# Force-feedback glove for virtual keys

**Who and why**
- A teaching workshop runs classes on virtual instruments. Players see a key but feel nothing when they press it.
- We need an air-driven force-feedback glove: a soft exoskeleton for the right hand that lifts a finger when it meets a virtual key.
- Volume: 10 gloves a year, built and repaired in the workshop with plain machines.

**What it must do**
- Lift each of the four fingertips with 2 N (0.2 kg). The thumb stays free.
- Raise each finger through at least 60° of bend, added over its three joints, starting from a hand curled on the keys.
- Never bend a finger backward.
- With the air off, leave the fingers free over the playing range.
- Let the wearer close a full fist at any time (90°, 100° and 70° at the three joints), even against full pressure, with no damage and nothing to reset afterwards.
- Last 10,000 full fists.

**Fit and size**
- Men's large hand, about 220 mm round the knuckles.
- At most 250 g on the hand, without the supply hoses.
- Nothing more than 25 mm above the back of the hand, hoses excepted.

**What it connects to**
- An existing desk unit supplies air at 2.1 bar, with a relief valve at 2.5 bar.
- It has one three-way valve and one hose of 4 mm outside diameter for each finger. A valve without current vents its line.
- A camera on the desk tracks the fingers, so the glove needs no sensing.

**Surroundings and service**
- Indoors, at room temperature, on a warm and sweaty hand.
- If one finger's drive fails, it must be replaceable with hand tools while the rest of the glove stays in use.

**Design reasoning**

## Decisions

**1. What a fingertip asks of the drive.**
The back of the hand offers about 80 mm between wrist and knuckles. I pull each finger up by a line over its back. On the index and middle fingers the fingertip band lies 91.5 mm ahead of the knuckle joint, so 2 N needs 2 × 91.5 = 183 N·mm there. On the index, with the line 12.2 mm above the joint, that is 15 N of pull. I rate the line at 16.7 N.

**2. Drives on the hand, not on the desk.**
Sheathed cables from a desk drive would take mass off the hand. With 180° of bends and a friction of 0.1, though, they lose 1 − e^(−0.1π) = 27 % of the pull, and the loss changes with every move of the arm, so a key would not feel the same twice. The drives therefore sit on the back of the hand, and only air crosses the wrist.

**3. Air muscles, not cylinders.**
- A fist draws 38.6 mm of line. A cylinder that covers this by stroke alone needs twice that, 77 mm, before piston, seals and end caps. Only 85 mm lie between the wrist seat and the line's eye.
- A braided air muscle is 7.3 mm thick at rest, about 12 mm when full, and lets go when vented.
- With strands at 24° and 64 mm free to swell, I estimate 63 N at rest length and 19 N after 12 mm of stroke. Both are to be tested.
- The muscles lie 15 mm apart at the wrist, which leaves 3 mm between full ones.

**4. A spring for the fist.**
With the webs as hinges, twelve millimetres raise a finger by about 67° in all, enough for keys but not for a fist. A muscle that covered 38.6 mm at the same shortening would need 64 × 38.6/12 = 206 mm and would run up the forearm. Instead, a preloaded spring lies in a closed tube inside the bladder.
- It has 0.7 mm wire, 49 coils and 0.51 N/mm. Compressed from 101.8 to 69.2 mm it holds 16.7 N, so a key feels firm.
- Beyond that it pays out 27 mm, up to 30.6 N, where a stop tube halts it before the coils close. It draws the line in again as the hand opens.
- 12 + 27 = 39 mm covers the fist, but only with the webs as hinges.

**5. Silicone fingers with webs as hinges.**
Pinned hinges would have to line up with every wearer's joints; a web gives. Each block is 16 mm wide and bends on a web 4 mm thick with 5 mm free. The line runs 9 mm above the web's middle, in a nylon tube cast into the block. At the knuckle, 9 mm would give a long finger only 16.7 × 9/91.5 = 1.6 N, so the base blocks rise toward the hand.

| Finger | Knuckle needs | Has | Middle joint needs | Has |
|---|---|---|---|---|
| Index, middle | 183 N·mm | 204 and 210 | 101 N·mm | 150 |
| Ring | 149 | 190 | 79 | 150 |
| Little | 99 | 189 | 65 | 150 |

The end joints need 31 N·mm at most and also have 150.

**6. A stiff frame between wrist and knuckles.**
A fist against full muscles draws them nearly to rest length, so I design for 60 N on all four lines at once. A soft plate alone would fold up. An ABS frame bears the thrust: knuckle bar, two side strips and wrist bar in one piece.
- The muscles pull above the strips and bend them. With strips 4.5 mm wide and 8 mm high on a 2.5 mm flange, the sum is about 23 MPa, and 25 to 30 once fillets and stitch holes are allowed for.
- At the knuckle bar's 6.5 mm the same sum gives 36 MPa, over the roughly 35 MPa of printed ABS.
- The 25 to 30 MPa are for one pull at 2.1 bar. At the relief valve's 2.5 bar it is 63 × 2.5/2.1 = 75 N a line and 31 to 38 MPa, and 10,000 fists tire ABS below its 35. The strips must grow before release.

**7. Seats that free a muscle backward.**
The muscle's rear bulb, 10.6 mm over its coverings, seats behind a 9 mm throat in the wrist bar. The pull goes straight into the frame, and the glue behind only keeps a vented muscle in place. In front, a 5 mm nose slides in a 5.5 mm barrel 14.5 mm deep. After 12 mm of stroke, 2.5 mm of it is still inside.

**8. Setting the line without tools.**
Each 0.5 mm line ends on a small cleat at the fingertip. It is tied with the muscle full and the finger nearly straight, so the stroke runs out before all three joints are straight.

## Making ten gloves a year

- **Back plate and 12 finger blocks:** silicone, cast. Seven block moulds serve all twelve places, because level blocks of one length are alike. Rebates are open below so that their cores draw.
- **Frame:** ABS, printed flat so that the layers run along the strips; pilot holes drilled.
- **Knuckle guide:** printed in resin for its thin eyes, barrels upright so that they drain.
- **Plugs and tube caps (aluminium), barbs and plungers (acetal):** turned, and the caps' air slots milled. Plugs, caps and barbs are then tumbled, so that no edge cuts latex, braid or line.
- **Tip anchors:** 2 mm aluminium, laser cut, drilled and tumbled.
- **Copper sheet, foil tabs and hand strap (elastic webbing):** cut; the tabs are folded.
- **Series springs:** coiled from music wire and pressed solid once.
- **Spring, stop and guide tubes:** cut to length.
- **Bought:** work glove, braid, balloon latex, crimp sleeves, ties, heat-shrink, 6.4 × 3.2 mm polyurethane hose, line, thread, bands, tape, hot-melt glue and screws.

There is no wiring. Four short hose tails leave at the wrist, and the 4 mm supply hoses push into their 3.2 mm bore.

## Assembly and service

1. Cast the blocks round their tubes. Bond three to a finger, and add anchor, band and tape.
2. Sew plate and strap to the glove, bond the finger strips into the plate, and sew the blocks to the fingers.
3. Sew the frame down through seven pairs of holes. Screw the knuckle guide on from above while the muscles are out, then lay the copper sheet.
4. Build each muscle on the bench, with its line already knotted into the plunger, and test it for leaks.
5. Lead the line through ring and eye, push the muscle in from behind, and pour the glue.
6. Thread the fingers, fill the muscles and tie off.

To change a muscle, untie its line, warm the glue and draw it out backward.

## Check against the brief

The model below still has muscles of 12 mm stroke and springs that pay out 27 mm. Both have to change as said here, and both hold up its release, as do the frame's strips and the missing knuckle stops.

- **2 N at each fingertip:** to be tested. At 16.7 N the index gets 16.7 × 12.2/91.5 = 2.2 N. With friction and 20° more bend I estimate 2.0 N on the index, which leaves no margin: the spring's preload or the lever at the knuckle must rise.
- **60° of lift:** missed on estimate under the full pull, to be tested. It is about 67° with the webs as hinges. Under the full pull, though, the webs shorten by about 2 mm in all, which costs 67 × 2/12 = 11°, and real joints lie lower and use more line. That leaves about 56° at most. The muscles, and barrels and frame with them, must grow longer toward the forearm, by what a trial on a real hand shows; this adds mass and may hinder the wrist, so the trial must include playing with the wrist bent.
- **No backward bending:** missed at three knuckles. The middle finger's is drawn 5° behind straight, and the last 2 mm of stroke add 2 × 2.2 = 4°. However the line is tied, it limits only the sum of a finger's bends. Each knuckle needs a stop, which isn't in the model yet, and then a test on each finger.
- **Free with the air off:** to be tested. Over the 12 mm stroke only the slight stiffness of webs, cloth and vented muscle and some friction resist, but real joints lie below the webs and use that stroke up sooner. Beyond it the spring resists with 16.7 to 30.6 N on the line, so the longer muscle must cover the whole playing range.
- **Full fist:** missed on estimate, to be tested. 39 mm covers 38.6 mm only with the webs as hinges; on a real hand, cloth and webs would have to give the rest. The spring must pay out more than 27 mm; measure first how much line a real fist draws. Against full pressure it costs about 60 × 12.2/91.5 = 8 N at a long fingertip.
- **10,000 fists:** missed on the harsher data, to be tested. The spring wire reaches about 1,280 MPa. I estimate 13,000 fists, or 8,400 on harsher data. This is the price of fitting the spring inside the bladder. In the longer muscle it must get enough coils to pass 10,000 on the harsher data too. Frame, webs, latex and line are to be cycled with it.
- **250 g:** met on estimate. The pieces add up to about 200 g, with the springs counted as wire. Weigh the first glove with its longer muscles and frame.
- **25 mm height:** met, 16.5 + 3.8 = 20.3 mm at the barrels.
- **Men's large hand:** the bought glove is that size; whether the webs lie over the wearer's joints is to be tested.
- **Air supply:** 2.1 bar and 4 mm hoses met; the hoses' grip at 2.5 bar is to be tested.
- **Replaceable drive:** to be tested, with hand tools and a hot-air gun. The four muscles share one glue bead, which is poured again. If the heat loosens or harms a neighbour, the bead must be split.
- **Sweaty hand:** not shown. The spring is greased, but sweat can follow the line into its tube, and the screws are blackened steel. They must become stainless, and the spring be inspected after a wear trial.
- **Free thumb:** met, only glove cloth and leather lie on it.

design.py (build123d, millimetres) builds the pieces and their assembly, and ends with product, the parts list, where each made piece names the folder of its shop programs. Its other words: bodies: what moves as one, the first standing still; joins: how the copies of a body hold; joints: a tree, each at 0 in the pose drawn; stops: copies that meet at the end of a range; couples: gears, screws, belts and cables; springs: their two ends; cables: drawn only; order: each copy with the way it comes from, and how far; show: about six seconds of the product at work; stands: false if it is held, hung or bolted down; mounted: what a wall, door or bench holds; slings: cloth or cord fast to two bodies; yearly: how many are made in a year; spec: the ratings, loads, sizes and flows of such a product; drives: what moves each axis; tools: tool points with their payload. Part 1 of 2:

FILE: design.py
"""Force-feedback glove, right hand: four air muscles lift four silicone fingers by tendons.

The hand's frame has its origin under the front edge of the knuckle bar, on the back of the glove.
The fingers point to -x and the thumb to -y.
"""
import functools
import math
from collections import namedtuple

from build123d import *


HAND_HEIGHT = 65  # back of the glove above the underside of the thumb
PLAY = 0.25  # clearance in the seats of printed, moulded and laser-cut pieces
GRIP = 0.02  # tape and heat-shrink are drawn this far into what they are stretched or shrunk on

WEB, GAP, WEB_R = 4, 5, 1  # the flexure is as wide as the blocks; its thickness, its free length and the radius at its roots
HEEL, HEEL_HEIGHT, HEEL_R = 3, 7, 1.5  # as wide as the web; it takes the thrust, in a rebate that is open below
TENON, TENON_WIDTH, TENON_TIP, BOND = 3.5, 11, 8, 0.5  # a wedge behind the heel centres it; the thickness of the adhesive
BLOCK_WIDTH, EAVE, SHOULDER_R, BLOCK_END_R = 16, 7, 2, 1.2
TENDON_ARM = 9  # line above the middle of the web
LINE_Z = WEB / 2 + TENDON_ARM
TUBE_D, TUBE_BORE, TUBE_COVER, TUBE_PROUD = 2.5, 1.6, 1.4, 1  # the guide tube is primed and cast in; the mould holds its ends
TAPE, TAPE_MARGIN, TAPE_WIDTH = 0.2, 2.5, 19  # a longer block takes a second turn, which laps the first
BAND_WIDTH, BAND, BAND_BACK = 6, 0.8, 0.42  # fingertip band, as stretched; its place is a share of the block's length
BAND_CUT, BAND_CUT_HIGH = 3.5, 8  # the tape is cut away up to here for the band
LINE_D = 0.5  # braided polyethylene fishing line: it bears 400 N, and stretches 0.3 mm under the pull
# The anchor is a cleat. The line leaves by its eye, takes four turns round its waist, and is tied off with two half hitches
# and a stopper knot, so it is set without a tool and can't slip
ANCHOR, ANCHOR_WIDTH, ANCHOR_FOOT, ANCHOR_EAVE, ANCHOR_TOP, ANCHOR_CREST = 2, 10, 1, 10, 14, 3
ANCHOR_EYE, ANCHOR_SINK, ANCHOR_SEAT_D = 1.5, 2.3, 2.6  # the seat takes the guide tube's end, and passes the pull on to it
WAIST, WAIST_Z, WAIST_R, HITCH = 4, 5, 0.5, 4 * LINE_D

# Lengths of the three blocks, and the height of the line where it enters the first: that sets its lever at the knuckle
Strip = namedtuple("Strip", "blocks rise")
STRIPS = {"Long": Strip((36, 30, 22), 14.5), "Ring": Strip((30, 22, 18), 13.5), "Little": Strip((12, 18, 12), 13.5)}
TIP_LENGTHS = {strip.blocks[-1] for strip in STRIPS.values()}
# The knuckle's x and y; how the wearer spreads the finger and bends its three joints; the fan at which the plate is cast;
# y of the muscle's guide, which lies on the finger's line, and of its ring
Finger = namedtuple("Finger", "strip root spread bends fan guide ring")
FAN, FAN_MIDDLE, GUIDE_PITCH, GUIDE_MIDDLE, RING_PITCH = 6, 6, 21, 1.5, 15
FINGERS = {name: Finger(*finger, FAN_MIDDLE + k * FAN, GUIDE_MIDDLE + k * GUIDE_PITCH, k * RING_PITCH) for name, k, *finger in (
    ("index", -1.5, "Long", (-19, -31.5), -10, (12, 7, 6)),
    ("middle", -0.5, "Long", (-21, -7.5), 9, (-5, 14, 9)),
    ("ring", 0.5, "Ring", (-17, 14.5), 21, (-5, 16, 13)),
    ("little", 1.5, "Little", (-14, 35.3), 34, (-4, 13, 8)))}
SEGMENTS = ("base", "middle", "tip")
HINGES = ("knuckle", "middle joint", "end joint")
FREE_RANGE = ((-25, 90), (0, 100), (0, 70))  # of each web, from straight; all three at once take 38.6 mm of line at most
SPREAD_RANGE = 20  # each way from the fan, so that the fingers can lie together
SHARE = (0.48, 0.35, 0.17)  # of the tendon's travel, joint by joint

# ---- Back plate, frame and knuckle guide
PLATE, PLATE_END, PLATE_HALF, PLATE_TAPER = 2, 77, 41, 7
# Knuckle stub: y, front, rear edge of its top, height
STUB = [(-41, -9, -5, 5), (-37, -14, -7, 10), (-30, -15.5, -6.5, 13), (-20, -15.5, -6.5, 13), (-10, -15, -6.5, 13),
        (0, -14.5, -6, 13), (10, -13.5, -6, 13), (20, -12.3, -5.5, 13), (31, -11.2, -4.5, 13), (37, -9, -3.5, 11), (41, -6, -2, 6)]
STUB_TOP, STUB_R = 13, 1.5
APRON, APRON_HEIGHT = 9, 9.5  # a pad at the stub's foot round each rebate
BAR_WIDTH, BAR_HEIGHT, BAR_R, STRIP_WIDTH, STRIP_BEVEL = 6, 6.5, 1.5, 4.5, 2
STRIP_HEIGHT = 8  # the muscles pull above the side strips and bend them, so these stand higher than the knuckle bar
FLOOR, FLANGE, WINDOW_R = 2.5, 6, 6  # under the foil a flange stiffens the bars and strips, round a window in frame and plate
PLATE_RIM = 5.5  # the plate reaches this far under the flange
FRAME_TOP, STRIP_TOP, FLOOR_TOP = PLATE + BAR_HEIGHT, PLATE + STRIP_HEIGHT, PLATE + FLOOR
LEAD_IN = 0.5
WRIST_BAR_X, RING_D, RING_Z, SADDLE_Z = 64, 14, 10.5, 11
WRIST_BAR_BACK = WRIST_BAR_X + BAR_WIDTH
RING_MOUTH, RING_BORE, THROAT_D, THROAT, BOSS_D = 11, 10.5, 9, 1, 13  # the muscle swells inside its ring, and is seated behind it
STITCH_D, STITCH_SPAN = 2, 5  # pairs of holes in the flange, for the thread that holds the frame down
FOIL = 0.05  # self-adhesive copper foil
TAB = 0.25
TAB_WIDTH, TAB_PLACES = 6, (4.6, 60)
TAB_PATH = [(STRIP_WIDTH - BAR_R, 0, 0), (0, 0, BAR_R), (0, -STRIP_TOP, 0)]
EDGE_TAPE_FROM, EDGE_TAPE_LENGTH = 8, 26
WALL, WALL_HALF, WALL_LEAN, WALL_CREST, WALL_R = 2.5, 36.5, 5.5, 2.5, 5  # the dark back of the stub, which joins the four barrels
# Each barrel stands on a keel that straddles the knuckle bar. A step in the bar takes the pull. The wall stands on a ledge in front of the bar,
# and a screw holds the keel's tail down on a pad behind it, under the muscle, where a driver reaches it from above
KEEL, KEEL_STEP, KEEL_PLAY, KEEL_BOSS_D, KEEL_DROP, KEEL_R, KEEL_TROUGH_D = 5, 2.5, 0.1, 8.4, 3.6, 3, 7.8
PAD_TOP, SCREW_X, KEEL_FLARE = 6.5, 9.5, (10, 5)  # the keel widens between these distances from the screw
SCREW_D, SCREW_LENGTH, SCREW_HEAD, SCREW_PILOT, SCREW_HOLE, SCREW_SEAT = 2.2, 6.5, (4.2, 1.8), 1.75, 2.6, 2.1
FOIL_FROM, FOIL_TO, FOIL_INSET, FOIL_NOTCH = BAR_WIDTH + PLAY, WRIST_BAR_X - PLAY, STRIP_WIDTH + PLAY, KEEL_BOSS_D + 6 * PLAY
GUIDE_X, GUIDE_Z, GUIDE_D, GUIDE_BORE, GUIDE_WALL, GUIDE_EYE, EYE_R = -10.5, 16.5, 7.1, 5.5, 2, 1.2, 1.5
GUIDE_DEPTH, BELL, BELL_D, BELL_BORE = 14.5, 1.5, 7.6, 6.2  # deeper than the stroke, so that the nose never leaves it
GUIDE_LENGTH, END_RING = GUIDE_WALL + GUIDE_DEPTH, 3
BEAD_LENGTH, BEAD_D, BEAD_R = 7.2, 16.5, 3.5
STRAP_X, STRAP_WIDTH, STRAP = 40, 15, 1
# The inner face of the strap, which is elastic webbing: y, z, bend radius. Both ends lie in a groove of the plate
STRAP_Z = PLATE - STRAP
STRAP_PATH = [(-20, STRAP_Z, 0), (-37, STRAP_Z, 1.5), (-46, -14, 24), (-46, -33, 20), (-36, -46, 24), (-16, -50, 50),
              (8, -50, 50), (28, -45.5, 22), (37, -33, 20), (37, STRAP_Z, 1.5), (20, STRAP_Z, 0)]

# ---- Air muscle, along its own axis from the back of the wrist bar
# The sleeve's nominal 6.35 mm is its bore. The bladder is a modelling balloon that fills it at rest, so little air goes into stretching rubber
BRAID_BORE, BRAID_WALL, WEAVE_DEPTH, WEAVE_STEP, STRANDS = 6.5, 0.4, 0.2, 1.5, 8
BRAID_D = BRAID_BORE + 2 * BRAID_WALL
BLADDER_WALL, NECK_WALL, SQUEEZE, FLANK = 0.2, 0.3, 0.05, 0.4  # the braid lies flatter on a fitting, and a binding squeezes the bladder by a quarter
BLADDER_BORE, SKIN = BRAID_BORE - 2 * BLADDER_WALL, 2 * (BLADDER_WALL + NECK_WALL)
STROKE = 12  # between two stops: the plug's nose on the guide's end, and the spring tube's cap on the floor of the barb
# The rest of the stroke is less than any finger needs to straighten, so a full muscle bends none backward
PULLED = 10
# With strands at 24 degrees and 64 mm free to swell, less its ends, the bladder and friction, the muscle gives 63 N
# at rest length and 19 N at the end of the stroke. The spring passes on 16.7 N without yielding, 2.2 N at a long finger's tip, and 30.6 N on its stop
PULL, PEAK, BAR = 16.7, 35, 2.1
OVERLOAD = 60  # on each line at once, when the wearer makes a fist against full muscles, or clenches on the springs' stops
LINE_EXIT = -81  # the front of the guide
PLUG_X = LINE_EXIT + GUIDE_WALL + PULLED  # the plug's tip; at rest length it lies against the guide's end

# The plug, backward from its tip. The braid, which pulls, is crimped into two grooves of the neck, and its fused end lies 3 mm beyond the ferrule;
# the bladder is whipped into a groove of the boss
NOSE, BRAID_TAIL, FERRULE, FERRULE_WALL, NECK, PLUG_CONE, PLUG_BOSS, SPIGOT = 1.5, 3, 8, 0.3, 13.5, 2, 3.5, 2.5
NOSE_TIP_D, NECK_D, CRIMP_D, CRIMP, PLUG_D, PLUG_GROOVE_D, WHIPPING = 3, 3.8, 3.2, 1.6, 6.2, 5.3, 2
FERRULE_X, PLUG_BOSS_X = NOSE + BRAID_TAIL, NECK + PLUG_CONE
CRIMPS = (FERRULE_X + FERRULE / 4, FERRULE_X + 3 * FERRULE / 4)
PLUG_GROOVE_X, PLUG_SHOULDER = PLUG_BOSS_X + PLUG_BOSS / 2, PLUG_BOSS_X + PLUG_BOSS
PLUG_LENGTH, PLUG_BORE, PLUG_SOCKET = PLUG_SHOULDER + SPIGOT, 1.5, 7.5

# The series spring lies in a closed, greased tube on the plug, in the dead room inside the bladder. The line runs through it and is knotted
# in the plunger. When a finger has used up the stroke, the spring pays out GIVE more, for a fist, and draws it in again as the hand opens
GIVE = 27
SPRING_D, SPRING_WIRE, SPRING_COILS, SPRING_FREE, SPRING_FITTED = 5.3, 0.7, 49, 101.8, 69.2  # 0.51 N/mm: 16.7 N fitted, 30.6 N at the stop
SPRING_TUBE_D, SPRING_TUBE_BORE, GLUE_PLAY, CHAMFER = 6, 5.6, 0.05, 0.3  # the bore clears a fully pressed coil of EN 15800, grade 2
PLUNGER_FLANGE, PLUNGER_STEM, PLUNGER_STEM_D, LINE_HOLE, KNOT_HOLE, KNOT_DEPTH = 1, 4, 3.5, 0.7, 2, 3
CAP_HEAD, CAP_SLOT, CAP_SLOT_DEPTH = 1.2, 2, 0.8  # the slot keeps the inlet open when the cap lies on its stop
SPRING_TUBE_LENGTH = SPRING_FITTED + PLUNGER_FLANGE + 2 * SPIGOT
STOP_TUBE_LENGTH = PLUG_SOCKET + SPRING_FITTED - PLUNGER_STEM - GIVE  # it stops the plunger before the coils close, and keeps the line off them
SPRING_X = PLUG_X + PLUG_LENGTH
PLUNGER_X, CAP_X = SPRING_X + SPRING_FITTED, PLUG_X + PLUG_SHOULDER + SPRING_TUBE_LENGTH

# The barb is a socket, in which the spring tube slides with room for the air round it. Its bulb can't pass the ring's throat, and seats there
BARB_X, SOCKET_D, SHANK_D, GROOVE_D, GROOVE, BULB_D, BULB_CONE, BULB_LAND, LIP_D = 3.8, 6.6, 8.6, 8, 3, 9.6, 1.6, 0.6, 7.8
BULB = [(0, LIP_D), (BULB_CONE, BULB_D), (BULB_CONE + BULB_LAND, BULB_D), (BULB_CONE + BULB_LAND + (BULB_D - SHANK_D) / 2, SHANK_D)]
BOSS = BARB_X + BULB_CONE
TIE_WIDTH, TIE, TIE_HEAD, REAR_TIES, BRAID_END = 2.5, 0.9, (3.6, 3.8, 2.7), (9.5, 14), 20
TIED_D = GROOVE_D + SKIN - 2 * SQUEEZE
SOCKET = CAP_X + CAP_HEAD + STROKE - PULLED - BARB_X
BARB_FLANGE, BARB_FLOOR, BARB_BORE = 1.5, 1.3, 2
BARB_SHANK = SOCKET + BARB_FLOOR - BARB_FLANGE
BARB_TOOTH, BARB_LAND, BARB_SEAT, BARB_TOOTH_D, BARB_ROOT_D, BARB_SEAT_D = 3, 1.1, 3, 4, 3.1, 3.4
BARB_LENGTH = BARB_SHANK + BARB_FLANGE + BARB_SEAT + 2 * BARB_TOOTH + BARB_LAND
TAIL_X = BARB_X + BARB_SHANK + BARB_FLANGE
SHRINK = 0.3  # heat-shrink
COLLAR_X, COLLAR_END, COLLAR_D = BEAD_LENGTH, 31, 11.4
TAIL_D, TAIL_BORE = 6.4, 3.2  # quarter-inch pressure hose; the barb, and a 4 mm air hose pushed 15 deep, stretch it by a quarter
# Points on each tail, from the collar to its open end
TAILS = {
    "index": [(126, -14.5, 10.5), (156, -4, 18), (183, 11, 28)],
    "middle": [(126, -2, 10), (143, 5, 14.5), (165, 17, 22)],
    "ring": [(123, 5.5, 3), (142, 3.5, 1), (162, 1, 0)],
    "little": [(129, 22, 11), (149, 30, 18), (177, 42, 27)],
}

# ---- Work glove: one bought article, drawn in the lengths that move with each link. Its palm side
# Rows: x, y from, y to, z from, z to, fullness (2 is an ellipse)
CLOTH, SEAM_DEPTH, SEAM_ANGLE, PATCH = 0.8, 0.45, 35, 0.6
PALM = [(-17, -42, 14, -29, -5, 3), (-15, -46, 24, -32, -2.5, 3), (-10, -49, 35, -34, -0.7, 3.2), (-2, -50, 42, -36, 0, 3.3),
        (10, -51, 42, -41, 0, 3.2), (24, -51, 40, -47, 0, 2.9), (36, -47, 37, -50, 0, 2.6), (46, -46, 37, -50, 0, 2.6),
        (55, -45, 36, -50, 0, 2.6), (63, -40, 33, -48, 0, 2.6), (71, -37, 31, -46, 0, 2.6)]
CUFF = [(71, -38, 32, -47, 0, 2.6), (92, -36, 31, -46, -1, 2.6)]
CUFF_WALL, CUFF_TAB, CUFF_TAB_X, CUFF_TAB_ANGLES = 2, 1.2, (76.5, 91.5), (70, 250)
LABEL_X, LABEL_ANGLES = (78, 90), (100, 135)
THUMB_ROOT, THUMB_SPREAD, THUMB_DROP, THUMB_CANT = (40, -28, -26), 37, 18, 35
THUMB = [(0, -13, 15, -14, 14, 2.2), (-16, -18, 20, -16, 16, 2.2), (-32, -17, 21, -16, 16, 2.2), (-48, -15, 17, -14, 14, 2.3),
         (-63, -14, 16.5, -13, 13, 2.4), (-76, -13, 16.5, -12, 12, 2.4), (-87, -11.5, 15.5, -11, 11, 2.4), (-96, -9.5, 12.5, -9.5, 9.5, 2.4),
         (-102, -7.5, 9.5, -7.5, 7.5, 2.3), (-106, -5, 6, -5, 5, 2.2), (-108, -2.2, 2.8, -2.5, 2.5, 2)]
# The leather on the thumb: the angles that it covers, from the second row on
THUMB_PATCH = [(-20, 40), (-20, 95), (-20, 120), (-20, 140), (-20, 160), (-20, 170), (-20, 180), (-20, 180), (-20, 180)]
# Second layers, where the thumb wears and where it leaves the palm: x, and the angles
THUMB_PAD = [(-49, 20, 66), (-57, 10, 88), (-66, 10, 106), (-76, 10, 126), (-85, 10, 136), (-92, 10, 124), (-96, 10, 100)]
CROTCH = [(-29, 78, 84), (-33, 69, 95), (-38, 57, 104), (-43, 38, 72), (-47, 10, 30)]
NOTCH_X, NOTCH_TO, NOTCH = -71.5, 4, 3  # in the pad's edge, over the thumb's joint: x, the y that it reaches, and its width
KNIT_X, KNIT_TO, KNIT_SEAM = (-8, -56), 185, 2  # the ribbed panel beside the leather, and the degrees of seam between them
WELT_X, WELT_ANGLES = (-2, 38), (150, 154)  # piping along the side of the hand
# Width and height of each finger at its three joints and under its band, and how far it reaches beyond the tip block
STALLS = {"index": ((24, 31), (24, 28), (22, 22), (18, 16)), "middle": ((22, 29), (25, 30), (25, 29), (22, 25)),
          "ring": ((21, 26), (23, 26), (23, 25), (22, 23)), "little": ((19, 22), (19, 21), (19, 20), (18, 19))}
OVERHANG = {"index": 1, "middle": 9, "ring": 17, "little": 12}
FINGER_FULLNESS, FINGERTIP_DOME = 2.5, 7
RIB_STEP, RIB_DEPTH = 1.2, 0.3  # ribbed knit, on these panels of each finger: 0 faces the little finger, 1 is the back, 2 faces the thumb
RIBBED = {"index": (0,), "middle": (0, 1, 2), "ring": (0, 1, 2), "little": (1, 2)}
GUSSET_LENGTH, GUSSET_DROP, GUSSET_DEPTH, GUSSET_TAPER, TUCK, TUCK_SLOPE, TUCK_PLAY = 10, 8, 29, 2, 5, 12, 0.1  # folds of cloth at the joints


# ---- Places

def edge_y(x):
    """Half the width of the plate and the frame."""
    return PLATE_HALF - x * math.tan(math.radians(PLATE_TAPER))


def edge_place(side, along):
    """On the plate's edge, with y pointing inward; side -1 is the thumb's."""
    place = Pos(0, side * PLATE_HALF) * Rot(0, 0, -side * PLATE_TAPER) * Pos(along, 0)
    return place if side < 0 else place * Rot(0, 0, 180)


def bent(angle):
    """A bend about the middle of a web."""
    return Pos(0, 0, WEB / 2) * Rot(0, -angle, 0) * Pos(0, 0, -WEB / 2)


def link_place(name, k):
    """Block k of a finger: the origin lies under its joint."""
    finger = FINGERS[name]
    place = Pos(finger.root) * Rot(0, 0, -finger.spread) * bent(finger.bends[0])
    for length, angle in zip(STRIPS[finger.strip].blocks[:k], finger.bends[1:]):
        place = place * Pos(-length - GAP, 0) * bent(angle)
    return place


def mouth_place(name):
    """The mouth of a finger's rebate in the plate, with x pointing into it."""
    finger = FINGERS[name]
    return Pos(finger.root) * Rot(0, 0, -finger.fan) * Pos(GAP / 2, 0)


def muscle_place(name):
    """From the back of the wrist bar, with -x through the knuckle guide."""
    finger = FINGERS[name]
    ring = Vector(WRIST_BAR_BACK, finger.ring, RING_Z)
    back = (ring - Vector(GUIDE_X, finger.guide, GUIDE_Z)).normalized()
    return Plane(ring, x_dir=back, z_dir=back.cross(Vector(0, 0, 1).cross(back))).location


def guide_place(name):
    return muscle_place(name) * Pos(LINE_EXIT, 0)


def keel_place(name):
    """Under the screw of a barrel's keel, with -x toward the knuckle."""
    finger = FINGERS[name]
    slant = math.atan2(finger.ring - finger.guide, WRIST_BAR_BACK - GUIDE_X)
    return Pos(SCREW_X, finger.guide + (SCREW_X - GUIDE_X) * math.tan(slant)) * Rot(0, 0, math.degrees(slant))


def tube_length(length):
    return length + 2 * TUBE_PROUD


def tube_place(length, rise):
    """The rear mouth of a block's guide tube, with -x along it."""
    slope = math.degrees(math.atan2(rise - LINE_Z, length))
    return Pos(-(GAP + length) / 2, 0, (rise + LINE_Z) / 2) * Rot(0, -slope, 0) * Pos(tube_length(length) / 2, 0)


def knuckle_arm(name):
    """The line's lever at the knuckle: what it pays out, from the guide to the first tube, as the finger bends."""
    strip, swing = STRIPS[FINGERS[name].strip], (-5, 20)
    mouth = tube_place(strip.blocks[0], strip.rise)
    near, far = (((link_place(name, 0) * bent(angle) * mouth).position - guide_place(name).position).length for angle in swing)
    return round((far - near) / math.radians(swing[1] - swing[0]), 1)


def band_x(length):
    return -GAP / 2 - length + round(BAND_BACK * length)


THUMB_PLACE = Pos(THUMB_ROOT) * Rot(0, 0, THUMB_SPREAD) * Rot(0, -THUMB_DROP, 0) * Rot(THUMB_CANT, 0, 0)
# The middle of each pair of stitch holes: along the wrist bar, where the frame would lift, over the strap, and in the front corners
STITCHES = [*(Pos(WRIST_BAR_X - FLANGE / 2, k * RING_PITCH) * Rot(0, 0, 90) for k in (-1, 0, 1)),
            *(edge_place(side, x) * Pos(0, STRIP_WIDTH + FLANGE / 2) for side in (-1, 1) for x in (SCREW_X + 2 * BAR_WIDTH, STRAP_X + STRAP_WIDTH / 2))]
KEELS = [keel_place(name) for name in FINGERS]
SCREW_PLACES = [place * Pos(0, 0, PAD_TOP + SCREW_SEAT) for place in KEELS]


# ---- Shapes that several pieces share

def turned(profile):
    """A body of revolution about x, from (x, diameter) corners."""
    with BuildPart() as body:
        with BuildSketch():
            Polygon(*[(x, d / 2) for x, d in profile], align=None)
        revolve(axis=Axis.X)
    return body.part


def tube(d, bore, length):
    """A cut length of tube, from the origin toward -x."""
    with BuildPart() as cut:
        with BuildSketch(Plane.YZ):
            Circle(d / 2)
            Circle(bore / 2, mode=Mode.SUBTRACT)
        extrude(amount=-length)
    return cut.part


def folded(path, thickness):
    """Section of a strip whose inner face runs anticlockwise along (u, v, bend radius) corners."""
    points = [Vector(u, v) for u, v, _ in path]
    outward = [(b - a).normalized().cross(Vector(0, 0, 1)) for a, b in zip(points, points[1:])]
    mitres = [outward[0], *((a + b) / (1 + a.dot(b)) for a, b in zip(outward, outward[1:])), outward[-1]]
    outer = [p + m * thickness for p, m in zip(points, mitres)]
    with BuildSketch() as section:
        Polygon(*outer, *points[::-1], align=None)
        for inside, outside, (_, _, radius) in zip(points[1:-1], outer[1:-1], path[1:-1]):
            fillet(section.vertices().sort_by_distance(inside)[0], radius)
            fillet(section.vertices().sort_by_distance(outside)[0], radius + thickness)
    return section.sketch


def pan_screw(d, length, head, point):
    """A pan-head screw with a cross recess; its shank points to -z."""
    across, high = head
    with BuildPart() as screw:
        Cylinder(across / 2, high, align=(Align.CENTER, Align.CENTER, Align.MIN))
        fillet(screw.edges().sort_by(Axis.Z)[-1], high / 2)
        Cylinder(d / 2, length, align=(Align.CENTER, Align.CENTER, Align.MAX))
        chamfer(screw.edges().sort_by(Axis.Z)[0], point)
        for turn in (0, 90):
            with Locations((0, 0, high)):
                Box(d, d / 4, high, rotation=(0, 0, turn), mode=Mode.SUBTRACT)
    return screw.part


# ---- Finger strips

def block_section(line=LINE_Z, grow=0.0):
    """Upright sides, and a roof that rises over the guide tube."""
    half, crown = BLOCK_WIDTH / 2, TUBE_D / 2 + TUBE_COVER
    slope = math.atan2(line - EAVE, half) + math.asin(crown / math.hypot(half, line - EAVE))
    ridge = line + (crown + grow) / math.cos(slope)
    side, eave = half + grow, ridge - (half + grow) * math.tan(slope)
    with BuildSketch() as section:
        Polygon((-side, -grow), (side, -grow), (side, eave), (0, ridge), (-side, eave), align=None)
        fillet(section.vertices().group_by(Axis.Y)[1], SHOULDER_R + grow)
        fillet(section.vertices().sort_by(Axis.Y)[-1], crown + grow)
    return section.sketch


def block_ends(length, rise, grow=0.0):
    return [Plane.YZ.offset(-GAP / 2 - x) * block_section(line, grow) for x, line in ((0, rise), (length, LINE_Z))]


def band_outline(name, grow):
    """The band's inner face, or with grow its outer: in its groove over the block, and round the fingertip."""
    half, row = BLOCK_WIDTH / 2 - BAND + grow, finger_row(0, STALLS[name][-1])
    over_block = block_section(grow=grow - BAND)
    with BuildSketch() as outline:
        with BuildLine():
            Line((half, 0), (-half, 0))
            Spline((-half, 0), *[rim(row, angle, -grow) for angle in range(160, 381, 20)], (half, 0))
        make_face()
        add(over_block)
    return outline.sketch


def heel(play=0.0):
    """A web's heel with its tenon, or with play their rebate, from the mouth at x = 0."""
    half, root, tip, back, end = (size + play for size in (BLOCK_WIDTH / 2, TENON_WIDTH / 2, TENON_TIP / 2, HEEL, HEEL + TENON))
    with BuildPart() as head:
        with BuildSketch():
            Polygon((0, -half), (back, -half), (back, -root), (end, -tip), (end, tip), (back, root), (back, half), (0, half), align=None)
        extrude(amount=HEEL_HEIGHT + play)
        if not play:
            fillet(head.edges().filter_by(Axis.X).group_by(Axis.Z)[-1], HEEL_R)
    return head.part


def serves_as_tip(length, rise):
    """Level blocks of one length come from one mould, wherever they lie."""
    return rise == LINE_Z and length in TIP_LENGTHS


def rebate(length):
    """Under a block's front: it takes the next web's heel, or at a fingertip the line's turns on the anchor."""
    return Pos(-GAP / 2 - length, 0) * heel(BOND)


def block(length, rise=LINE_Z, bored=True):
    """A block with the web of its own joint, and that web's heel."""
    ends, head, root = block_ends(length, rise), Pos(GAP / 2, 0) * heel(), GAP / 2
    groove = Plane.YZ.offset(band_x(length)) * (Rectangle(2 * BLOCK_WIDTH, 4 * LINE_Z) - block_section(grow=-BAND) - Rectangle(BLOCK_WIDTH - 2 * BAND, WEB))
    rooms = [rebate(length), *[tube_place(length, rise) * Rot(0, 90, 0) * Cylinder(TUBE_D / 2, 3 * length)] * bored]
    with BuildPart() as casting:
        loft(ends, ruled=True)
        rims = casting.faces().filter_by(Axis.X).edges()
        fillet([e for e in rims if e.center().Z > EAVE - SHOULDER_R], BLOCK_END_R)
        with BuildSketch(Plane.XZ):
            with Locations((root, 0)):
                Rectangle(GAP + BLOCK_END_R, WEB + WEB_R, align=(Align.MAX, Align.MIN))
            with Locations((0, WEB)):
                RectangleRounded(GAP, 2 * WEB, WEB_R, align=(Align.CENTER, Align.MIN), mode=Mode.SUBTRACT)
        extrude(amount=BLOCK_WIDTH / 2, both=True)
        add(head)
        if serves_as_tip(length, rise):
            extrude(groove, amount=BAND_WIDTH / 2, both=True, mode=Mode.SUBTRACT)
        for room in rooms:
            add(room, mode=Mode.SUBTRACT)
    return casting.part


def block_sizes(kind, k):
    """The length of block k, and the line's height at its rear."""
    return STRIPS[kind].blocks[k], LINE_Z if k else STRIPS[kind].rise


def wrap(kind, k, cut=0.0):
    """Tape, stretched on and stuck to itself, which keeps the stitches from tearing out. On a tip block it runs to the front, and is cut away for the band."""
    length, rise = block_sizes(kind, k)
    outside, inside, lapped = (block_ends(length, rise, grow) for grow in (TAPE, -GRIP, 2 * TAPE))
    margin = min(TAPE_MARGIN, length / 8)
    rear, front = -GAP / 2 - margin, -GAP / 2 - length + (margin if k < 2 else 0)
    with BuildPart() as tape:
        if k < 2 and rear - front > TAPE_WIDTH:
            loft(lapped, ruled=True)
            with Locations(((rear + front) / 2, 0, 2 * LINE_Z)):
                Box(2 * TAPE_WIDTH - (rear - front), 2 * BLOCK_WIDTH, 2 * (2 * LINE_Z - WEB), mode=Mode.INTERSECT)
        loft(outside, ruled=True)
        loft(inside, ruled=True, mode=Mode.SUBTRACT)
        with Locations(((rear + front) / 2, 0)):
            Box(rear - front, 2 * BLOCK_WIDTH, 4 * LINE_Z, mode=Mode.INTERSECT)
        if cut:
            with Locations((band_x(length), 0)):
                Box(BAND_WIDTH, 2 * BLOCK_WIDTH, 2 * cut, mode=Mode.SUBTRACT)
    return tape.part


def make_long_base_block():
    return block(*block_sizes("Long", 0))


def make_long_middle_block():
    return block(*block_sizes("Long", 1))


def make_long_tip_block():
    """Also the ring finger's middle block."""
    return block(*block_sizes("Long", 2))


def make_ring_base_block():
    return block(*block_sizes("Ring", 0))


def make_ring_tip_block():
    """Also the little finger's middle block."""
    return block(*block_sizes("Ring", 2))


def make_little_base_block():
    return block(*block_sizes("Little", 0))


def make_little_tip_block():
    return block(*block_sizes("Little", 2))


def make_guide_tube_38():
    return tube(TUBE_D, TUBE_BORE, 38)


def make_guide_tube_32():
    return tube(TUBE_D, TUBE_BORE, 32)


def make_guide_tube_24():
    return tube(TUBE_D, TUBE_BORE, 24)


def make_guide_tube_20():
    return tube(TUBE_D, TUBE_BORE, 20)


def make_guide_tube_14():
    return tube(TUBE_D, TUBE_BORE, 14)


def fingertip_band(name):
    loop = Plane.YZ * (band_outline(name, BAND) - band_outline(name, 0))
    with BuildPart() as band:
        extrude(loop, amount=BAND_WIDTH / 2, both=True)
    return band.part


def anchor_corners():
    """Clockwise, as (y, z), with a radius in the notches."""
    half, waist, notch = ANCHOR_WIDTH / 2, WAIST / 2, HITCH / 2 + WAIST_R
    side = [(half, ANCHOR_FOOT), (half, WAIST_Z - notch), (waist, WAIST_Z - notch, WAIST_R), (waist, WAIST_Z + notch, WAIST_R), (half, WAIST_Z + notch),
            (half, ANCHOR_EAVE), (ANCHOR_CREST / 2, ANCHOR_TOP)]
    return [(-y, *rest) for y, *rest in side] + side[::-1]


def make_tip_anchor():
    """A plate on the end of the tip block and of its guide tube. Two notches leave the waist, which stands clear in front of the rebate."""
    with BuildPart() as anchor:
        with BuildSketch(Plane.YZ) as outline:
            Polygon(*[corner[:2] for corner in anchor_corners()[::-1]], align=None)
            fillet([v for v in outline.vertices() if abs(abs(v.X) - WAIST / 2) < GRIP], WAIST_R)
        extrude(amount=-ANCHOR)
        with Locations(Pos(-ANCHOR, 0, LINE_Z) * Rot(0, -90, 0)):
            CounterSinkHole(ANCHOR_EYE / 2, ANCHOR_SINK / 2, 2 * ANCHOR, counter_sink_angle=90)
        with Locations(Pos(0, 0, LINE_Z) * Rot(0, 90, 0)):
            Hole(ANCHOR_SEAT_D / 2, TUBE_PROUD)
    return anchor.part


def make_tendon_hitch():
    """The line's own turns, as they lie round the anchor's waist."""
    with BuildPart() as turns:
        with BuildSketch():
            RectangleRounded(ANCHOR + 2 * LINE_D, WAIST + 2 * LINE_D, LINE_D)
            Rectangle(ANCHOR, WAIST, mode=Mode.SUBTRACT)
        extrude(amount=HITCH / 2, both=True)
    return turns.part


# ---- Back plate, frame and knuckle guide

def plate_outline(x0, x1, inset=0.0):
    y0, y1 = edge_y(x0) - inset, edge_y(x1) - inset
    return Polygon((x0, -y0), (x1, -y1), (x1, y1), (x0, y0), align=None, mode=Mode.PRIVATE)


def window(border):
    outline = plate_outline(BAR_WIDTH + border, WRIST_BAR_X - border, STRIP_WIDTH + border)
    with BuildSketch() as opening:
        add(outline)
        fillet(opening.vertices(), WINDOW_R)
    return opening.sketch


def stub_section(y, front, back, top):
    with BuildSketch(Plane.XZ.offset(-y)) as section:
        Polygon((front, -1), (0, -1), (0, top / 2), (back, top), (front, top), align=None)
        fillet(section.vertices().group_by(Axis.Y)[-1], STUB_R)
    return section.sketch


WALL_FRONT = [(-WALL_LEAN - WALL_CREST, STUB_TOP), (-WALL, FRAME_TOP), (-WALL, PLATE)]


def make_back_plate(hollow=True):
    outline, sections = plate_outline(-2, PLATE_END) - window(PLATE_RIM), [stub_section(*row) for row in STUB]
    rebates = [mouth_place(name) * heel(BOND) for name in FINGERS if hollow]
    with BuildPart() as apron:
        Box(APRON, BLOCK_WIDTH, APRON_HEIGHT, align=(Align.MIN, Align.CENTER, Align.MIN))
        fillet(apron.edges().group_by(Axis.Z)[-1], STUB_R)
    with BuildPart() as plate:
        loft(sections)
        split(bisect_by=Plane.XY)
        with Locations(*[mouth_place(name) for name in FINGERS]):
            add(apron.part)
        with BuildSketch(Plane.XZ):
            Polygon((1, PLATE), (1, 2 * STUB_TOP), (WALL_FRONT[0][0], 2 * STUB_TOP), *WALL_FRONT, align=None)
        extrude(amount=WALL_HALF + PLAY, both=True, mode=Mode.SUBTRACT)
        extrude(outline, amount=PLATE)
        with Locations((STRAP_X, 0, STRAP_Z)):
            Box(STRAP_WIDTH, 2 * PLATE_HALF, PLATE, align=(Align.MIN, Align.CENTER, Align.MIN), mode=Mode.SUBTRACT)
        for room in rebates:
            add(room, mode=Mode.SUBTRACT)
    return plate.part


def rings_outline():
    """Four arches on a foot, seen from the wrist."""
    with BuildSketch() as outline:
        with Locations((0, PLATE)):
            Rectangle(3 * RING_PITCH + RING_D, RING_Z - PLATE, align=(Align.CENTER, Align.MIN))
            Rectangle(3 * RING_PITCH, SADDLE_Z - PLATE, align=(Align.CENTER, Align.MIN))
        with Locations(*[(finger.ring, RING_Z) for finger in FINGERS.values()]):
            Circle(RING_D / 2)
    return outline.sketch


def keel_plan(grow=0.0):
    """The four keels from above, larger by grow: narrow under the barrel, and wide round the screw."""
    narrow, wide, reach = KEEL / 2 + grow, KEEL_BOSS_D / 2 + grow, SCREW_X - GUIDE_X
    side = [(0, wide), (-KEEL_FLARE[1], wide), (-KEEL_FLARE[0], narrow), (-reach, narrow)]
    with BuildSketch() as plan:
        with Locations(*KEELS):
            Polygon(*side, *[(x, -y) for x, y in side[::-1]], align=None)
            Circle(wide)
    return plan.sketch


def make_frame():
    """Knuckle bar, side strips and wrist bar in one: it holds the muscles' rear ends off the knuckles."""
    outline, well = Pos(0, 0, PLATE) * plate_outline(0, WRIST_BAR_BACK), Pos(0, 0, FLOOR_TOP) * plate_outline(BAR_WIDTH, WRIST_BAR_X, STRIP_WIDTH)
    opening, rings = window(FLANGE), Plane.YZ.offset(WRIST_BAR_X) * rings_outline()
    seats = keel_plan(PLAY) & Pos(KEEL_STEP, 0) * Rectangle(WRIST_BAR_BACK, 2 * PLATE_HALF, align=(Align.MIN, Align.CENTER))
    sides = Pos(0, 0, FLOOR_TOP) * (plate_outline(BAR_R, WRIST_BAR_BACK) - plate_outline(BAR_R, WRIST_BAR_BACK, STRIP_WIDTH))
    seat_d = BULB_D + SKIN
    seat = BOSS - BULB_CONE * (seat_d - THROAT_D) / (BULB_D - LIP_D)
    bore = turned([(-BAR_WIDTH - 1, 0), (-BAR_WIDTH - 1, RING_MOUTH), (0, RING_BORE), (seat - THROAT, THROAT_D), (seat, THROAT_D), (BOSS, seat_d), (BOSS, 0)])
    with BuildPart() as boss:
        with BuildSketch(Plane.YZ.offset(BOSS)):
            Circle(BOSS_D / 2)
            Rectangle(BOSS_D, RING_Z, align=(Align.CENTER, Align.MAX))
        extrude(amount=-BOSS - BAR_WIDTH / 2)
    with BuildPart() as strips:
        extrude(sides, amount=STRIP_TOP - FLOOR_TOP, dir=(0, 0, 1))
        fillet([e for e in strips.edges().group_by(Axis.Z)[-1] if e.center().X < WRIST_BAR_X], BAR_R)
    with BuildPart() as frame:
        extrude(outline, amount=BAR_HEIGHT)
        extrude(well, amount=BAR_HEIGHT, mode=Mode.SUBTRACT)
        fillet([e for e in frame.edges().group_by(Axis.Z)[-1] if e.center().X < WRIST_BAR_X - BAR_R], BAR_R)
        chamfer([e for e in frame.edges().group_by(Axis.Z)[0] if abs(e.center().Y) > PLATE_HALF / 2], STRIP_BEVEL)
        add(strips.part)
        with BuildSketch():
            add(opening)
            with Locations(*STITCHES), GridLocations(STITCH_SPAN, 0, 2, 1):
                Circle(STITCH_D / 2)
        extrude(amount=FRAME_TOP, mode=Mode.SUBTRACT)
        extrude(Pos(0, 0, PLATE) * seats, amount=PAD_TOP - PLATE, dir=(0, 0, 1))
        extrude(Pos(0, 0, PAD_TOP) * seats, amount=BAR_HEIGHT, dir=(0, 0, 1), mode=Mode.SUBTRACT)
        with Locations((0, 0, PLATE)):
            Box(WALL, 2 * WALL_HALF, FLOOR, align=(Align.MAX, Align.CENTER, Align.MIN))
        extrude(rings, amount=BAR_WIDTH, dir=(1, 0, 0))
        with Locations(*[muscle_place(name) for name in FINGERS]):
            add(boss.part)
            add(bore, mode=Mode.SUBTRACT)
        split(bisect_by=Plane.XY.offset(PLATE))
        with Locations(*SCREW_PLACES):
            Hole(SCREW_PILOT / 2)
    return frame.part


def foil_corners():
    """Clockwise, with a notch for each keel's pad; the last notch is open to the edge."""
    half, cut = FOIL_NOTCH / 2, FOIL_NOTCH / 5
    side = [(FOIL_FROM, -half), (SCREW_X + cut, -half), (SCREW_X + half, -cut)]
    notches = [(x, place.position.Y + y) for place in KEELS for x, y in side + [(x, -y) for x, y in side[::-1]]]
    front, *others = ((x, way * (edge_y(x) - FOIL_INSET)) for x, way in ((FOIL_FROM, -1), (SCREW_X + half, 1), (FOIL_TO, 1), (FOIL_TO, -1)))
    return [front, *notches[:-len(side)], *others]


def make_copper_sheet():
    """It lies on the frame's flange, up to the knuckle bar, and keeps the swelling braids off the stitches."""
    with BuildPart() as sheet:
        with BuildSketch():
            Polygon(*foil_corners()[::-1], align=None)
        extrude(amount=FOIL)
    return sheet.part


def edge_cover(width, thickness):
    section = Plane.YZ * folded(TAB_PATH, thickness)
    with BuildPart() as cover:
        extrude(section, amount=width / 2, both=True)
    return cover.part


def make_foil_tab():
    return edge_cover(TAB_WIDTH, TAB)


def make_edge_tape():
    return edge_cover(EDGE_TAPE_LENGTH, TAPE)


def make_knuckle_guide():
    """Four barrels on their keels, joined by a wall that is let into the stub.
    A muscle's nose slides in each barrel, and the line leaves by its trumpet mouth."""
    ring, step, reach = GUIDE_LENGTH - END_RING, KEEL_STEP + KEEL_PLAY, 2 * GUIDE_LENGTH
    with BuildPart() as barrel:
        add(turned([(0, 0), (0, BELL_D), (END_RING, BELL_D), (END_RING + LEAD_IN, GUIDE_D), (ring - LEAD_IN, GUIDE_D),
                    (ring, BELL_D), (GUIDE_LENGTH, BELL_D), (GUIDE_LENGTH, 0)]))
        fillet(barrel.edges().filter_by(GeomType.CIRCLE).sort_by(Axis.X)[0], 2 * LEAD_IN)
    with BuildPart() as room:
        with BuildSketch():
            with BuildLine():
                mouth = RadiusArc((0, GUIDE_EYE / 2 + EYE_R), (EYE_R, GUIDE_EYE / 2), -EYE_R)
                Polyline(mouth @ 1, (GUIDE_WALL, GUIDE_EYE / 2), (GUIDE_WALL, GUIDE_BORE / 2), (GUIDE_LENGTH - BELL, GUIDE_BORE / 2),
                         (GUIDE_LENGTH, BELL_BORE / 2), (GUIDE_LENGTH + BELL, KEEL_TROUGH_D / 2), (reach, KEEL_TROUGH_D / 2), (reach, 0), (0, 0), mouth @ 0)
            make_face()
        revolve(axis=Axis.X)
    with BuildPart() as back:  # a keel's top runs down from its barrel's end in one radius, and leaves no notch
        with BuildSketch(Plane.XZ) as side:
            Polygon((0, -GUIDE_Z), (reach, -GUIDE_Z), (reach, -KEEL_DROP), (GUIDE_LENGTH, -KEEL_DROP), (GUIDE_LENGTH, -LEAD_IN), (ring, -LEAD_IN),
                    (ring - END_RING, -KEEL_R / 2), (0, -KEEL_R / 2), align=None)
            fillet(side.vertices().sort_by_distance((GUIDE_LENGTH, -KEEL_DROP))[0], KEEL_R)
        extrude(amount=KEEL_BOSS_D, both=True)
    plan = keel_plan()
    with BuildPart() as keels:
        with Locations(*[guide_place(name) for name in FINGERS]):
            add(back.part)
        extrude(plan, amount=GUIDE_Z, mode=Mode.INTERSECT)
        with BuildSketch(Plane.XZ):
            Polygon(*WALL_FRONT[:2], (0, FRAME_TOP), (0, FRAME_TOP + PLAY), (step, FRAME_TOP + PLAY), (step, PAD_TOP), (reach, PAD_TOP), (reach, GUIDE_Z),
                    (GUIDE_X + GUIDE_WALL, GUIDE_Z), (GUIDE_X + GUIDE_WALL, STUB_TOP), align=None)
        extrude(amount=PLATE_HALF, both=True, mode=Mode.INTERSECT)
    with BuildPart() as guide:
        with BuildSketch(Plane.XZ):
            Polygon((0, FLOOR_TOP), (0, FRAME_TOP), (-WALL_LEAN, STUB_TOP), *WALL_FRONT[:2], (-WALL, FLOOR_TOP), align=None)
        extrude(amount=WALL_HALF, both=True)
        with BuildSketch(Plane.YZ):
            RectangleRounded(2 * WALL_HALF, 2 * STUB_TOP, WALL_R)
        extrude(amount=2 * STUB_TOP, both=True, mode=Mode.INTERSECT)
        add(keels.part)
        with Locations(*[guide_place(name) for name in FINGERS]):
            add(barrel.part)
            add(room.part, mode=Mode.SUBTRACT)
        with Locations(*SCREW_PLACES):
            Hole(SCREW_HOLE / 2)
            Cylinder(SCREW_HEAD[0] / 2 + PLAY, GUIDE_Z, align=(Align.CENTER, Align.CENTER, Align.MIN), mode=Mode.SUBTRACT)
    return guide.part


def make_guide_screw():
    return pan_screw(SCREW_D, SCREW_LENGTH, SCREW_HEAD, 0.8)


def make_hand_strap():
    section = Plane.YZ * folded(STRAP_PATH, STRAP)
    with BuildPart() as strap:
        extrude(section, amount=STRAP_WIDTH, dir=(1, 0, 0))
    return strap.part


def make_glue_bead():
    """Low-melt glue over the bosses of the wrist bar. It bears none of the pull: it keeps a vented muscle in its seat, and lets it out when warmed."""
    frame, braid = make_frame(), turned([(-COLLAR_X, 0), (-COLLAR_X, RING_MOUTH), *rear_neck(SKIN)[1:len(BULB)], (2 * COLLAR_X, SHANK_D + SKIN), (2 * COLLAR_X, 0)])
    with BuildPart() as drop:
        with BuildSketch(Plane.YZ.offset(BEAD_LENGTH)):
            Circle(BEAD_D / 2)
        extrude(amount=-BEAD_LENGTH - BEAD_R)
        fillet(drop.edges().group_by(Axis.X)[-1], BEAD_R)
    with BuildPart() as bead:
        with Locations(*[muscle_place(name) for name in FINGERS]):
            add(drop.part)
            add(braid, mode=Mode.SUBTRACT)
        split(bisect_by=Plane.YZ.offset(WRIST_BAR_BACK))
        split(bisect_by=Plane.XY.offset(PLATE))
        add(frame, mode=Mode.SUBTRACT)
    return max(bead.solids(), key=lambda solid: solid.volume)


# ---- Air muscle

def grooved(places, land, floor, width=GROOVE):
    """The corners of a groove for a binding at each place."""
    half = width / 2
    return [corner for x in places for corner in ((x - half - FLANK, land), (x - half, floor), (x + half, floor), (x + half + FLANK, land))]


def rear_neck(grow, floor=GROOVE_D):
    """The barb's outline under bladder and braid, larger by grow: its bulb, and the grooves of the ties."""
    return [*[(BARB_X + x, d + grow) for x, d in BULB], *grooved(REAR_TIES, SHANK_D + grow, floor), (BRAID_END, SHANK_D + grow)]


def crimped(start, end, grow=0.0):
    """The plug's neck with the two grooves of the crimp, larger by grow."""
    return [(start, NECK_D + grow), *grooved(CRIMPS, NECK_D + grow, CRIMP_D + grow, CRIMP), (end, NECK_D + grow)]


def from_plug(profile):
    return [(PLUG_X + x, d) for x, d in profile]


def make_bladder():
    """A length of modelling balloon, as it is stretched over plug and barb and bound into their grooves."""
    boss = [(PLUG_BOSS_X, PLUG_D), *grooved([PLUG_GROOVE_X], PLUG_D, PLUG_GROOVE_D - 2 * SQUEEZE, WHIPPING), (PLUG_SHOULDER, PLUG_D), (PLUG_LENGTH, BLADDER_BORE)]
    inside = [*from_plug(boss), (BARB_X - 2, BLADDER_BORE), *rear_neck(0, GROOVE_D - 2 * SQUEEZE)]
    return turned(inside + [(x, d + 2 * BLADDER_WALL) for x, d in inside[::-1]])


def weave(x, row, d):
    """A section of the braid: its strands stand out in turn, row by row."""
    radii = [d / 2 - WEAVE_DEPTH * ((k + row) % 2) for k in range(2 * STRANDS)]
    return Face(Wire.make_polygon([(x, r * math.cos(k * math.pi / STRANDS), r * math.sin(k * math.pi / STRANDS)) for k, r in enumerate(radii)]))

def make_braid():
    """Quarter-inch expandable sleeving, cut with a hot knife, which fuses its ends, and drawn down onto the fittings."""
    start, on_boss = PLUG_X + PLUG_SHOULDER, PLUG_D + 2 * BLADDER_WALL
    rows = int((BARB_X - 2 - start) / WEAVE_STEP)
    outside = [*from_plug([*crimped(NOSE, NECK - NECK_WALL / 2, 2 * NECK_WALL), (PLUG_BOSS_X - NECK_WALL / 2, PLUG_D + SKIN), (PLUG_SHOULDER, PLUG_D + SKIN),
                           (PLUG_SHOULDER, BRAID_BORE + NECK_WALL)]), (start + rows * WEAVE_STEP, BRAID_BORE + NECK_WALL),
               (start + rows * WEAVE_STEP, BRAID_D), *rear_neck(SKIN, TIED_D)]
    inside = [*from_plug([*crimped(NOSE, NECK), (PLUG_BOSS_X, on_boss), (PLUG_SHOULDER, on_boss), (PLUG_LENGTH, BRAID_BORE)]),
              (BARB_X - 2, BRAID_BORE), *rear_neck(2 * BLADDER_WALL, TIED_D - 2 * NECK_WALL)]
    necks, bore = (turned([(profile[0][0], 0), *profile, (BRAID_END, 0)]) for profile in (outside, inside))
    sections = [weave(start + k * WEAVE_STEP, k, BRAID_D) for k in range(rows + 1)]
    with BuildPart() as braid:
        loft(sections, ruled=True)
        add(necks)
        add(bore, mode=Mode.SUBTRACT)
    return braid.part


def spigot(start, way):
    """The corners of an end that is bonded airtight into the spring tube."""
    d = SPRING_TUBE_BORE - GLUE_PLAY
    return [(start, d), (start + way * (SPIGOT - CHAMFER), d), (start + way * SPIGOT, d - 2 * CHAMFER)]


def make_muscle_plug():
    """Shuts the bladder, takes the braid's pull, and seats the spring. The line runs through it on the axis."""
    socket, floor = TUBE_D + GLUE_PLAY, PLUG_LENGTH - PLUG_SOCKET
    return turned([(0, PLUG_BORE), (0, NOSE_TIP_D), *crimped(NOSE / 2, NECK), (PLUG_BOSS_X, PLUG_D), *grooved([PLUG_GROOVE_X], PLUG_D, PLUG_GROOVE_D, WHIPPING),
                   (PLUG_SHOULDER, PLUG_D), *spigot(PLUG_SHOULDER, 1), (PLUG_LENGTH, socket), (floor, socket), (floor, PLUG_BORE)])


def make_braid_ferrule():
    """A crimp sleeve, closed in a die with two ribs, which press the braid into the plug's grooves."""
    inside, outside = (crimped(FERRULE_X, FERRULE_X + FERRULE, 2 * (NECK_WALL + wall)) for wall in (0, FERRULE_WALL))
    return turned(inside + outside[::-1])


def make_whipping():
    """Four tight turns of thread. They press all round, and have no head, so a finished and tested muscle passes its ring."""
    bound = PLUG_GROOVE_D + 2 * (BLADDER_WALL - SQUEEZE)
    return tube(bound + 2 * LINE_D, bound, WHIPPING)


def make_spring_tube():
    return tube(SPRING_TUBE_D, SPRING_TUBE_BORE, SPRING_TUBE_LENGTH)


def make_stop_tube():
    return tube(TUBE_D, TUBE_BORE, STOP_TUBE_LENGTH)


def make_series_spring():
    with BuildPart() as spring:
        with BuildSketch():
            Circle(SPRING_D / 2)
            Circle(SPRING_D / 2 - SPRING_WIRE, mode=Mode.SUBTRACT)
        extrude(amount=SPRING_FITTED)
    return spring.part


def make_spring_plunger():
    """Its flange seats the spring, its stem lies inside the coils, and the line's stopper knot lies in its pocket."""
    floor = PLUNGER_FLANGE - KNOT_DEPTH
    return turned([(-PLUNGER_STEM, LINE_HOLE), (-PLUNGER_STEM, PLUNGER_STEM_D - 2 * CHAMFER), (CHAMFER - PLUNGER_STEM, PLUNGER_STEM_D), (0, PLUNGER_STEM_D),
                   (0, SPRING_D), (PLUNGER_FLANGE, SPRING_D), (PLUNGER_FLANGE, KNOT_HOLE), (floor, KNOT_HOLE), (floor, LINE_HOLE)])


def make_tube_cap():
    """Shuts the spring tube against the muscle's air, and holds the spring's preload."""
    blank = turned([(CAP_HEAD, 0), (CAP_HEAD, SPRING_TUBE_D - 2 * CHAMFER), (CAP_HEAD - CHAMFER, SPRING_TUBE_D), (0, SPRING_TUBE_D), *spigot(0, -1), (-SPIGOT, 0)])
    with BuildPart() as cap:
        add(blank)
        with Locations((CAP_HEAD, 0)):
            Box(2 * CAP_SLOT_DEPTH, 2 * SPRING_TUBE_D, CAP_SLOT, mode=Mode.SUBTRACT)
    return cap.part


def make_inlet_barb():
    """A socket for the spring tube, with a bulb that takes the pull into the ring and two grooves for the ties, and a hose barb of two teeth for 1/8 inch bore."""
    flange = BARB_SHANK + BARB_FLANGE
    inner, outer = flange + BARB_SEAT, BARB_LENGTH - BARB_TOOTH
    return turned([(SOCKET, BARB_BORE), (SOCKET, SOCKET_D), (CHAMFER, SOCKET_D), (0, SOCKET_D + 2 * CHAMFER), *[(x - BARB_X, d) for x, d in rear_neck(0)[:-1]],
                   (BARB_SHANK, SHANK_D), (BARB_SHANK, BULB_D), (flange, BULB_D), (flange, BARB_SEAT_D),
                   (inner, BARB_SEAT_D), (inner, BARB_TOOTH_D), (inner + BARB_TOOTH, BARB_ROOT_D), (outer, BARB_ROOT_D), (outer, BARB_TOOTH_D),
                   (BARB_LENGTH, BARB_ROOT_D), (BARB_LENGTH, BARB_BORE)])


@functools.cache
def make_cable_tie():
    with BuildPart() as tie:
        Cylinder(TIED_D / 2 + TIE, TIE_WIDTH, rotation=(0, 90, 0))
        with Locations((0, 0, (SHANK_D + SKIN) / 2)):
            Box(*TIE_HEAD, align=(Align.CENTER, Align.CENTER, Align.MIN))
        fillet(tie.edges().group_by(Axis.Z)[-1], TIE)
        Cylinder(TIED_D / 2, 2 * TIE_WIDTH, rotation=(0, 90, 0), mode=Mode.SUBTRACT)
    return tie.part


def make_nose_sleeve():
    """Heat-shrink over the braid's fused end, in front of the ferrule."""
    on_nose, on_braid = NECK_D - 2 * GRIP, NECK_D + 2 * NECK_WALL
    return turned([(FERRULE_X, on_braid), (NOSE, on_braid), (NOSE, on_nose), (NOSE / 2, on_nose), (NOSE / 2, on_nose + 2 * SHRINK),
                   (NOSE, on_braid + 2 * SHRINK), (FERRULE_X, on_braid + 2 * SHRINK)])


def make_rear_collar():
    """Heat-shrink over the ties, the socket and the end of the tail; the ties' heads make a lump in it."""
    on_tail, on_ties, on_flange = TAIL_D - 2 * GRIP, TIED_D + 2 * TIE, BULB_D + 2 * SHRINK
    length, width, height = TIE_HEAD
    heads, top = REAR_TIES[1] + length / 2 - COLLAR_X, (SHANK_D + SKIN) / 2 + height
    outside = turned([(COLLAR_X, 0), (COLLAR_X, COLLAR_D), (BRAID_END - 2, COLLAR_D), (BRAID_END + 2, on_flange + SHRINK), (TAIL_X + SHRINK, on_flange + SHRINK),
                      (COLLAR_END, TAIL_D + 4 * SHRINK), (COLLAR_END, 0)])
    inside = turned([(COLLAR_X, 0), (COLLAR_X, on_ties), (COLLAR_X + heads, on_ties), (BRAID_END, BULB_D), (TAIL_X, BULB_D), (COLLAR_END - 1, on_tail), (COLLAR_END, on_tail), (COLLAR_END, 0)])
    with BuildPart() as collar:
        with Locations((COLLAR_X, 0, 0)):
            Box(heads + 1.2, width + 2.2, top + 0.9, align=(Align.MIN, Align.CENTER, Align.MIN))
        fillet(collar.edges().group_by(Axis.Z)[-1] + collar.edges().filter_by(Axis.Z), 2)
        add(outside)
        add(inside, mode=Mode.SUBTRACT)
        with Locations((COLLAR_X, 0)):
            Box(heads, width, top, align=(Align.MIN, Align.CENTER, Align.MIN), mode=Mode.SUBTRACT)
    return collar.part


def air_tail(name):
    """Straight through the collar and over the barb, then as it lies over the forearm."""
    back = (muscle_place(name) * Pos(TAIL_X, 0)).inverse()
    straight, points = Vector(BARB_X + BARB_LENGTH - TAIL_X, 0), [(back * Pos(p)).position for p in TAILS[name]]
    with BuildPart() as tail:
        with BuildLine():
            Line((0, 0), straight)
            Spline(straight, *points, tangents=((1, 0, 0), (points[-1] - points[-2]).normalized()))
        with BuildSketch(Plane.YZ):
            Circle(TAIL_D / 2)
            Circle(TAIL_BORE / 2, mode=Mode.SUBTRACT)
        sweep()
    return tail.part


# ---- Work glove

def rim(row, angle, inset=0.0):
    """A point (y, z) on a row's outline; 90 degrees is the back of the hand."""
    _, y0, y1, z0, z1, fullness = row[:6]
    c, s = (round(f(math.radians(angle)), 9) for f in (math.cos, math.sin))
    a, b = (y1 - y0) / 2 - inset, (z1 - z0) / 2 - inset
    reach = (abs(c) ** fullness + abs(s) ** fullness) ** (-1 / fullness)
    return (y0 + y1) / 2 + a * reach * c, (z0 + z1) / 2 + b * reach * s


def on_row(row, angle, inset):
    """The same point in space. A seventh number leans the row about the joint above it, as a mitre."""
    y, z = rim(row, angle, inset)
    lean = math.tan(math.radians(row[6])) if len(row) > 6 else 0
    return Vector(row[0] - (z - WEB / 2) * lean, y, z)


def panel_edge(row, first, last, inset, seam=0.0, furrow=0.0):
    steps = (0, 0.08, 0.28, 0.5, 0.72, 0.92, 1)
    points = [on_row(row, first + (last - first) * s, inset + (seam if s in (0, 1) else furrow)) for s in steps]
    return Edge.make_spline(points, parameters=list(steps))


def even(rows, count=18):
    """Rows at even steps, on curves that pass through the given ones and never overshoot them."""
    steps = [math.hypot(b[0] - a[0], max(abs(v - u) for u, v in zip(a[1:5], b[1:5]))) for a, b in zip(rows, rows[1:])]
    rates = [[(v - u) / h for u, v in zip(a, b)] for a, b, h in zip(rows, rows[1:], steps)]
    slopes = [rates[0], *([2 * p * q / (p + q) if p * q > 0 else 0 for p, q in zip(a, b)] for a, b in zip(rates, rates[1:])), rates[-1]]
    spaced = []
    for i in range(count):
        run, k = i * sum(steps) / (count - 1), 0
        while k < len(steps) - 1 and run > steps[k]:
            run, k = run - steps[k], k + 1
        t, h = run / steps[k], steps[k]
        spaced.append(tuple((1 + 2 * t) * (1 - t) ** 2 * a + t * (1 - t) ** 2 * h * p + t * t * (3 - 2 * t) * b + t * t * (t - 1) * h * q
                            for a, b, p, q in zip(rows[k], rows[k + 1], slopes[k], slopes[k + 1])))
    return spaced


def girth(row, inset=0.0, furrowed=()):
    """A row's outline: four panels with sunken seams between them. Those that are furrowed lie deeper, between two ribs."""
    seams = (-SEAM_ANGLE, SEAM_ANGLE, 180 - SEAM_ANGLE, 180 + SEAM_ANGLE, 360 - SEAM_ANGLE)
    depth = SEAM_DEPTH * min(1, (row[4] - row[3]) / 20)
    return Wire([panel_edge(row, first, last, inset, depth, RIB_DEPTH * (k in furrowed)) for k, (first, last) in enumerate(zip(seams, seams[1:]))])


def cloth(rows, inset=0.0):
    return Solid.make_loft([girth(row, inset) for row in rows])


def sewn(outlines, *domes):
    """A wall whose surface runs from each outline to the next, and over the domes that close it."""
    faces = Shell.make_loft(outlines, ruled=True).faces()
    for dome in domes:
        faces += [*Shell.make_loft(dome).faces(), Face(dome[-1])]
    return Solid(Shell(faces)).fix()


def patch(rows, angles, thickness, lift=0.0, furrow=0.0):
    """A panel sewn on the cloth, between two angles on each row. With a furrow in every other row it is ribbed."""
    sections = []
    for n, (row, (first, last)) in enumerate(zip(rows, angles)):
        under, over = (panel_edge(row, first, last, -lift - t) for t in (0, thickness - furrow * (n % 2)))
        sections.append(Wire([under, Edge.make_line(under @ 1, over @ 1), over, Edge.make_line(over @ 0, under @ 0)]))
    return Solid.make_loft(sections, ruled=bool(furrow))


def row_at(rows, x):
    """The row at x, on the curves through the given ones."""
    fine = even(rows, 100)
    return between(next(pair for pair in zip(fine, fine[1:]) if (pair[0][0] - x) * (pair[1][0] - x) <= 0), x)


def domed(rows, depth, inset=0.0):
    """The rows, and more that close the last of them toward -x."""
    x, y0, y1, z0, z1, fullness = rows[-1][:6]
    y, z, a, b = (y0 + y1) / 2, (z0 + z1) / 2, (y1 - y0) / 2 - inset, (z1 - z0) / 2 - inset
    return [*rows, *[(x - (depth - inset) * math.sqrt(1 - f * f), y - a * f - inset, y + a * f + inset, z - b * f - inset, z + b * f + inset, fullness)
                     for f in (0.95, 0.8, 0.55, 0.25)]]


def between(rows, x):
    """The row at x, straight between the first and the last."""
    share = (x - rows[0][0]) / (rows[-1][0] - rows[0][0])
    return tuple(a + (b - a) * share for a, b in zip(rows[0], rows[-1]))
